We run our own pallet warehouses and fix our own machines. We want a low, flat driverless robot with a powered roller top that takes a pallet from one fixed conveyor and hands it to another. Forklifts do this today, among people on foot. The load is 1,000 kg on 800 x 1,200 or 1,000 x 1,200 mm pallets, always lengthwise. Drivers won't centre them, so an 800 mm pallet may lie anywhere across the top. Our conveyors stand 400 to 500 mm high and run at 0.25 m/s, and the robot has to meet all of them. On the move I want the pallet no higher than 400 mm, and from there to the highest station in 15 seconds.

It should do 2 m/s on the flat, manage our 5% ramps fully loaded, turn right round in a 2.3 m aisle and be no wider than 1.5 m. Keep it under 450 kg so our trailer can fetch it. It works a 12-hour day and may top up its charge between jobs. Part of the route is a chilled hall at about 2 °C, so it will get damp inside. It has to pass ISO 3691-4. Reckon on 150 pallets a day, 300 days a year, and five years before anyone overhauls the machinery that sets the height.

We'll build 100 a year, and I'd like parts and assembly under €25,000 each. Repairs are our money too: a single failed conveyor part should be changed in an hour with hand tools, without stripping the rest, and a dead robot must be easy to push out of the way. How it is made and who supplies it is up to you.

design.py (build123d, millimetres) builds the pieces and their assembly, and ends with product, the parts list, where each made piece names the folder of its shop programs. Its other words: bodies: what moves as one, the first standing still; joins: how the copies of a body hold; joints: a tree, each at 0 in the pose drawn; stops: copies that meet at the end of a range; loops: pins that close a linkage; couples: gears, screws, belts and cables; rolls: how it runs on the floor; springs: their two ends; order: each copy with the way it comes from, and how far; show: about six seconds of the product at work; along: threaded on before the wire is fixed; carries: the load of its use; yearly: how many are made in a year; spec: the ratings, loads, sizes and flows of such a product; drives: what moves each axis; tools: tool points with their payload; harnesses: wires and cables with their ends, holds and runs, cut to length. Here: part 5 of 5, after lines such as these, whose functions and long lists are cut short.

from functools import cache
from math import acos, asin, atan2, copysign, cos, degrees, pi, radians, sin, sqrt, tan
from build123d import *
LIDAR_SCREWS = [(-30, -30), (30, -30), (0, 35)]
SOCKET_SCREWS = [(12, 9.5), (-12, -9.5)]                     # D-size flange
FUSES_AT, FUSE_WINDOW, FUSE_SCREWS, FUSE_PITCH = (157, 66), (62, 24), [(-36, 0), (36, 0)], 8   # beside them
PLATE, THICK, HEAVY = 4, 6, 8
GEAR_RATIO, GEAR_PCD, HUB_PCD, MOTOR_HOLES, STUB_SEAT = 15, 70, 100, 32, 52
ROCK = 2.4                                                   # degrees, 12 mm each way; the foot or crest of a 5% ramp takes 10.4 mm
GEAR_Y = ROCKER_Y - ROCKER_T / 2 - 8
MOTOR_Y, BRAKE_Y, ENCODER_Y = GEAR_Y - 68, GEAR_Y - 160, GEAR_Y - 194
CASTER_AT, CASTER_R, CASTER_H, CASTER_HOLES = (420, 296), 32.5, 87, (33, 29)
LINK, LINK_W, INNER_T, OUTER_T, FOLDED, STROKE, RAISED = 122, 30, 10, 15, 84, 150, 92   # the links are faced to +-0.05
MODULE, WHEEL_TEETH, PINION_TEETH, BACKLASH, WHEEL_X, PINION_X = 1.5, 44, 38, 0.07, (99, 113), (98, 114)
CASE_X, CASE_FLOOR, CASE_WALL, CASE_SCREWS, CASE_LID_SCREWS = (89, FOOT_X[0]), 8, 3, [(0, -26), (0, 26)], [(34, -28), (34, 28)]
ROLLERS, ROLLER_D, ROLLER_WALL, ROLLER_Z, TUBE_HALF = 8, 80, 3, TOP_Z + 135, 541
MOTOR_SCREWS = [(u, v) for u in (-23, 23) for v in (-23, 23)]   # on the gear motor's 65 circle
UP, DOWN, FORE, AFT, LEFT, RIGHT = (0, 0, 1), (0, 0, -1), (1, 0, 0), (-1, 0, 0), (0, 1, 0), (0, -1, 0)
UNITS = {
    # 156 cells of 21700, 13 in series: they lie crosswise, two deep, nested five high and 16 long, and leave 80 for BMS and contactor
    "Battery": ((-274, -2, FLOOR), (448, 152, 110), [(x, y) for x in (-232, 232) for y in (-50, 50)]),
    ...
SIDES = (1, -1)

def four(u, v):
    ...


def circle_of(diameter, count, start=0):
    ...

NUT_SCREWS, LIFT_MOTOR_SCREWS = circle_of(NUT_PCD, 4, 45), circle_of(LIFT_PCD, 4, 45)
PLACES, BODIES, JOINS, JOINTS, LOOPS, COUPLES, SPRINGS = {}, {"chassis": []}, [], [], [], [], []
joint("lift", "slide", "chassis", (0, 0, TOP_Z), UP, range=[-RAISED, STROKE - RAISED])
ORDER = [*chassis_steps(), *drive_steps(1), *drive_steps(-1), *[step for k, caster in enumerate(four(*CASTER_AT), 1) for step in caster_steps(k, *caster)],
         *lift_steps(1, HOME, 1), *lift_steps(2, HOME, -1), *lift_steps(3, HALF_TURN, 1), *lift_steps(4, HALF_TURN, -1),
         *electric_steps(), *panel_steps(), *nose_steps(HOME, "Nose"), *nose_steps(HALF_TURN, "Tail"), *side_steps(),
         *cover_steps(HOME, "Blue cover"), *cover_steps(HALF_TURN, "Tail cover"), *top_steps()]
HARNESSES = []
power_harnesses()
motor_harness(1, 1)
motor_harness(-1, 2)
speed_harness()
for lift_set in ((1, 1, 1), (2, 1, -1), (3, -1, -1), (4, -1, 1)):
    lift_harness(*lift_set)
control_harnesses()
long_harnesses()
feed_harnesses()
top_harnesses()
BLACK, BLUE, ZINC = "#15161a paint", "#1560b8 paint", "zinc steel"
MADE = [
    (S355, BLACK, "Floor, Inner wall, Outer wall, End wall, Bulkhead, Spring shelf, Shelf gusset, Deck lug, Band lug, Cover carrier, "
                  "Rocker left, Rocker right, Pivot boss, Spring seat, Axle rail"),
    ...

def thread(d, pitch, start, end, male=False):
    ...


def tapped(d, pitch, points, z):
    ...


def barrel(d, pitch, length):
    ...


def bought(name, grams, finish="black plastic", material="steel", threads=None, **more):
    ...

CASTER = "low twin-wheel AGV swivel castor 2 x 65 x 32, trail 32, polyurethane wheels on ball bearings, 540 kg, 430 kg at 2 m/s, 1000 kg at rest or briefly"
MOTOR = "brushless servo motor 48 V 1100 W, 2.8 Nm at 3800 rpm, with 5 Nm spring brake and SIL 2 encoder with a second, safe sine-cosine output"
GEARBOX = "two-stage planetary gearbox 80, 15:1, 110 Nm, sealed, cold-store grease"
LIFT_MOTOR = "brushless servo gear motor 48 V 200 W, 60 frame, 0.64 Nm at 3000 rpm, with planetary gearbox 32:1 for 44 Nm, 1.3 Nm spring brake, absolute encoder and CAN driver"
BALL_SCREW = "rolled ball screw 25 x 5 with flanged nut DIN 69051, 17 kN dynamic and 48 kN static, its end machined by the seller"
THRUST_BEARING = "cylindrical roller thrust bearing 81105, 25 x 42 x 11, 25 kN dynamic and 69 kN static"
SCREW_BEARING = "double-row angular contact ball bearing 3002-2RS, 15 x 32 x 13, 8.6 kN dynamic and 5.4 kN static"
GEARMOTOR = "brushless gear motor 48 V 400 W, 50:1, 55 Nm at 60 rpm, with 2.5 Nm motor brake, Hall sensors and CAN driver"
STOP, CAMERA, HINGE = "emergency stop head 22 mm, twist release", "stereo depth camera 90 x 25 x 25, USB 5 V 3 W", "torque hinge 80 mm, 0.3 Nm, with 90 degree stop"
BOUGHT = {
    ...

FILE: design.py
    "Foot bush": bought("dry wrapped bush 20 x 23 x 20", 15, "bronze", "bronze"), "Head bush": bought("dry wrapped bush 16 x 18 x 15", 6, "bronze", "bronze"),
    "Rod bush": bought("dry wrapped bush 25 x 28 x 30", 28, "bronze", "bronze"),
    "Bump stop": bought("rubber buffer 20 x 10 with M6 stud", 7, "black rubber", "rubber", barrel(6, 1, 6)),
    "Caster plate": bought(CASTER, 480, ZINC, threads=tapped(8, 1.25, four(*CASTER_HOLES), (CASTER_H, CASTER_H - HEAVY))),
    "Caster fork": bought(CASTER, 440, ZINC), "Caster wheel": bought(CASTER, 400, "#a8683c plastic"),
    "Wheel motor stator": bought(MOTOR, 2300, "black paint"), "Wheel motor rotor": bought(MOTOR, 900, "steel"),
    "Wheel brake": bought(MOTOR, 500, "steel"), "Wheel encoder": bought(MOTOR, 100),
    "Wheel gearbox": bought(GEARBOX, 1700, "black paint", threads=tapped(6, 1, circle_of(GEAR_PCD, 4, 45), (GEAR_Y, GEAR_Y - 12))
                            + tapped(5, 0.8, four(MOTOR_HOLES, MOTOR_HOLES), (MOTOR_Y, MOTOR_Y + 12))),
    "Planet carrier": bought(GEARBOX, 800, "steel"), "Sun pinion": bought(GEARBOX, 90, "steel"),
    "Lift motor": bought(LIFT_MOTOR, 2600, "black paint", threads=tapped(5, 0.8, LIFT_MOTOR_SCREWS, (CASE_X[1], CASE_X[1] + 10))),
    "Lift motor shaft": bought(LIFT_MOTOR, 160, "steel", threads=tapped(6, 1, [(0, 0)], (PINION_X[0] + 0.5, PINION_X[0] + 14.5))),
    "Ball screw": bought(BALL_SCREW, 620, "steel", threads=[thread(12, 1, (0, 0, WHEEL_X[0] + 2), (0, 0, WHEEL_X[0] - 8), True)]), "Ball nut": bought(BALL_SCREW, 370, "steel"),
    "Thrust washer": bought(THRUST_BEARING, 20, "steel"), "Thrust rollers": bought(THRUST_BEARING, 35, "steel"),
    "Screw bearing inner": bought(SCREW_BEARING, 15, "steel"), "Screw bearing outer": bought(SCREW_BEARING, 30, "steel"),
    "Roller gearmotor": bought(GEARMOTOR, 4600, "black paint", threads=tapped(6, 1, MOTOR_SCREWS, (0, -14))), "Gearmotor shaft": bought(GEARMOTOR, 240, "steel"),
    "Motor sprocket": bought("sprocket 06B-1, 20 teeth, bore 19 with keyway", 260, "blackened steel", threads=[thread(6, 1, (21, 0, 13), (12, 0, 13))]),
    "Roller chain": bought("roller chain 06B-1, 58 links", 225, "blackened steel"), "Drive chain": bought("roller chain 06B-1, 44 links", 170, "blackened steel"),
    "Battery": bought("lithium-ion battery pack 48 V 60 Ah, built to order, with protection board (BMS), shunt, thermistors, keyed main contactor, breaker loop, "
                      "and fused and switched charge ports", 18000, "#3a3d44 paint"),
    "Battery breaker": bought("battery isolator, magnetic circuit breaker 80 V 80 A with toggle, on a tapped steel foot", 160, material="PBT-GF30",
                              threads=tapped(4, 0.7, UNITS["Battery breaker"][2], (0, 4))),
    "Fuse panel": bought("panel fuse holder 58 V with leads and seven mini blade fuses", 70, material="PBT-GF30", threads=tapped(3, 0.5, FUSE_SCREWS, (0, -6))),
    "Fan heater": bought("PTC fan heater 48 V 40 W with thermostat and thermal fuse", 110, material="PBT-GF30"),
    "Fuse holder": bought("fuse block 58 V with 100 A main fuse and 10 A logic fuse", 90, material="PBT-GF30"),
    "Contactor": bought("DC contactor 60 V 100 A, coil 24 V 3 W, with mirror contact, a linked 24 V 3 A make contact and a tap on each pole", 280, material="PBT-GF30"),
    "Pre-charge resistor": bought("aluminium-housed wirewound resistor 47 ohm, type HS50", 35, "aluminium", "aluminium"),
    "Wheel driver": bought("two-channel servo driver 48 V, 2 x 30 A (60 A peak), with safe torque off, a brake output, a supply current limit "
                           "and a soft-starting, electronically limited 30 A outlet", 550, "aluminium", "aluminium"),
    "Computer": bought("fanless computer 24 V 20 W with inertial unit, CAN and PoE", 600, "#33353a paint", "aluminium"),
    "Safety controller": bought("two-channel safety controller 24 V 3 W, PL d, with speed monitor for two encoders and three field-select output pairs", 200, "yellow plastic", "PC"),
    "Loudspeaker": bought("warning sounder 24 V 2 W", 70, material="ABS"),
    "Radio": bought("dual-band wireless bridge with two aerials, PoE 4 W", 110, "grey plastic", "ABS"),
    "Lidar": bought("safety laser scanner 275 degrees, protective range 5 m, 24 V 4 W, eight field sets on three input pairs", 670, "#101012 plastic", "aluminium", tapped(5, 0.8, LIDAR_SCREWS, (0, 11))),
    "Camera": bought(CAMERA, 66, "aluminium", "aluminium", [thread(3, 0.5, (-25, s * 22.5, 0), (-19, s * 22.5, 0)) for s in SIDES]),
    "Camera window": bought(CAMERA, 6, material="glass"),
    "Stop collar": bought(STOP, 12, "#e8cf1c plastic", "PA6", barrel(22, 1, 10)), "Stop cap": bought(STOP, 10, "#d8232a plastic", "PA6"),
    "Stop contacts": bought("stop switch block, two break contacts 24 V 3 A, with ring nut", 22, material="PA6", threads=tapped(22, 1, [(0, 0)], (0, -10))),
    "Red lamp": bought("red LED dome lamp 22 mm, 24 V 0.5 W", 28, "#ff8c8c plastic", "PC", barrel(22, 1, 28)),
    "Lamp nut": bought("ring nut M22 x 1", 3, material="PA6", threads=tapped(22, 1, [(0, 0)], (0, 6))),
    "Blue lamp": bought("blue LED lamp 12 mm, 24 V 0.5 W", 12, "#3a6cff plastic", "brass", barrel(12, 1, 22)),
    "Blue spot": bought("blue LED spot lamp 24 V 2 W", 14, "#58c8ff plastic", "aluminium", barrel(8, 1, 12)),
    "Light barrier": bought("retro-reflective light barrier 24 V 0.5 W, PNP", 25, material="ABS"), "Reflector": bought("prism reflector 40 x 26", 5, "red plastic", "acrylic"),
    "Key switch": bought("key switch 16 mm, 24 V 1 A", 30, "chrome", "zinc", barrel(16, 1, 26)),
    "Push button": bought("push button switch 16 mm, 24 V 1 A", 20, "stainless steel", "stainless steel", barrel(16, 1, 26)),
    "Rocker switch": bought("snap-in rocker switch 22 x 30, two changeover poles, 24 V 10 A", 14, material="PA6"),
    "Charge socket": bought("D-size charging socket 60 V 40 A", 30, material="PA6"),
    "Ethernet socket": bought("D-size RJ45 feed-through", 20, material="PA6"), "USB socket": bought("D-size USB-A feed-through", 20, material="PA6"),
    "Socket plate": bought("D-size fixing plate with two M3 threads", 12, "zinc", "zinc", tapped(3, 0.5, SOCKET_SCREWS, (0, -4))),
    "Power socket": bought("M12 hybrid feed-through socket 63 V, two 12 A contacts and a screened pair, M20 thread", 40, "nickel", "brass", barrel(20, 1.5, 17)),
    "Signal socket": bought("M12 eight-pin screened feed-through socket 30 V 2 A, M20 thread", 40, "nickel", "brass", barrel(20, 1.5, 17)),
    "Hinge leaf": bought(HINGE, 35, ZINC), "Hinge wing": bought(HINGE, 28, ZINC),
    "Wall grommet": bought("grommet 28 x 4", 3, "black rubber", "rubber"), "Bulkhead grommet": bought("grommet 22 x 6", 2, "black rubber", "rubber"),
    "End wall grommet": bought("grommet 22 x 6", 2, "black rubber", "rubber"),
    "Edge guard": bought("grommet strip for 6 mm plate, 410 long", 8, "black rubber", "rubber"),
    "Cable clamp": bought("cable clamp 8 mm", 3, material="PA6"), "Tie mount": bought("self-adhesive cable tie mount 19 x 19", 1, material="PA6"),
}

product = {
    "name": "Low-profile warehouse transport robot with pallet roller top",
    "yearly": 100,
    "pieces": {**{name: {"folder": name.lower().replace(" ", "_"), "material": material, "finish": finish} for material, finish, names in MADE for name in names.split(", ")},
               **BOUGHT},
    "bodies": BODIES,
    "joins": JOINS,
    "joints": JOINTS,
    "loops": LOOPS,
    "couples": COUPLES,
    "springs": SPRINGS,
    "stops": [*[{"joint": f"{side} rocker", "at": angle, "between": [f"Rocker {side}-1", f"Bump stop-{2 * k + stop}"]}
                for k, side in enumerate(("left", "right")) for stop, angle in enumerate((ROCK, -ROCK), 1)],
              {"joint": "lift", "at": -RAISED, "between": ["Saddle-1", "Deck-1"]}],
    "rolls": {"along": FORE, "wheels": [["left wheel", "Tread-1"], ["right wheel", "Tread-2"], *[[body, *wheel] for body, wheel in BODIES.items() if body.startswith("caster")]]},
    "drives": [
        *[{"joint": f"{side} wheel", "by": [f"Wheel motor stator-{k}", f"Wheel motor rotor-{k}"], "rated": 39, "peak": 80, "speed": 1520, "brake": True}
          for k, side in enumerate(("left", "right"), 1)],
        # 0.64 Nm x 32 x 44 / 38 on a lead of 5, at 82% for gearbox, gears and screw, give a rod 24 kN at 6.7 mm/s; its driver stops at 1.1 Nm, or 42 kN.
        # With the links folded that lifts 4 x 24 kN x tan(20 degrees) / 2, less 11% for the pins' friction; more as they rise.
        # A centred pallet asks 18 kN of each rod; one that lies 150 to one side and 65 forward asks 37 kN of the nearest, and more than 24 for 1.3 s.
        {"joint": "lift", "by": ["Lift motor-1", "Lift motor shaft-1"], "rated": 15500, "peak": 27000, "speed": 12.5, "brake": True},
        {"joint": "conveyor", "by": ["Roller gearmotor-1", "Gearmotor shaft-1"], "rated": 55, "peak": 80, "speed": 360, "brake": True}],
    "tools": [{"on": "Filler plate-4", "at": [0, 0, ROLLER_Z + ROLLER_D / 2], "payload_kg": 1000}],   # the pallet lies on the rollers round it
    "carries": [{"on": [f"Roller tube-{k}" for k in range(2, ROLLERS)], "newtons": 9810}],
    "harnesses": HARNESSES,
    "order": ORDER,
    "show": [{"move": {"lift": -RAISED}, "seconds": 1.5}, {"move": {"roll": -700}, "seconds": 1.5}, {"move": {"lift": STROKE - RAISED}, "seconds": 2},
             {"move": {"conveyor": 720}, "light": True, "seconds": 2, "steady": True}, {"move": {"roll": 0}, "seconds": 1}, {"move": {"lift": 0}, "seconds": 0.5}],
    "spec": {"grams": 205000 + 165000,
             "size": [1400, 1320, None], "volts": 48, "run_hours": 12, "hot": {"Fan heater-1": 50}},
}
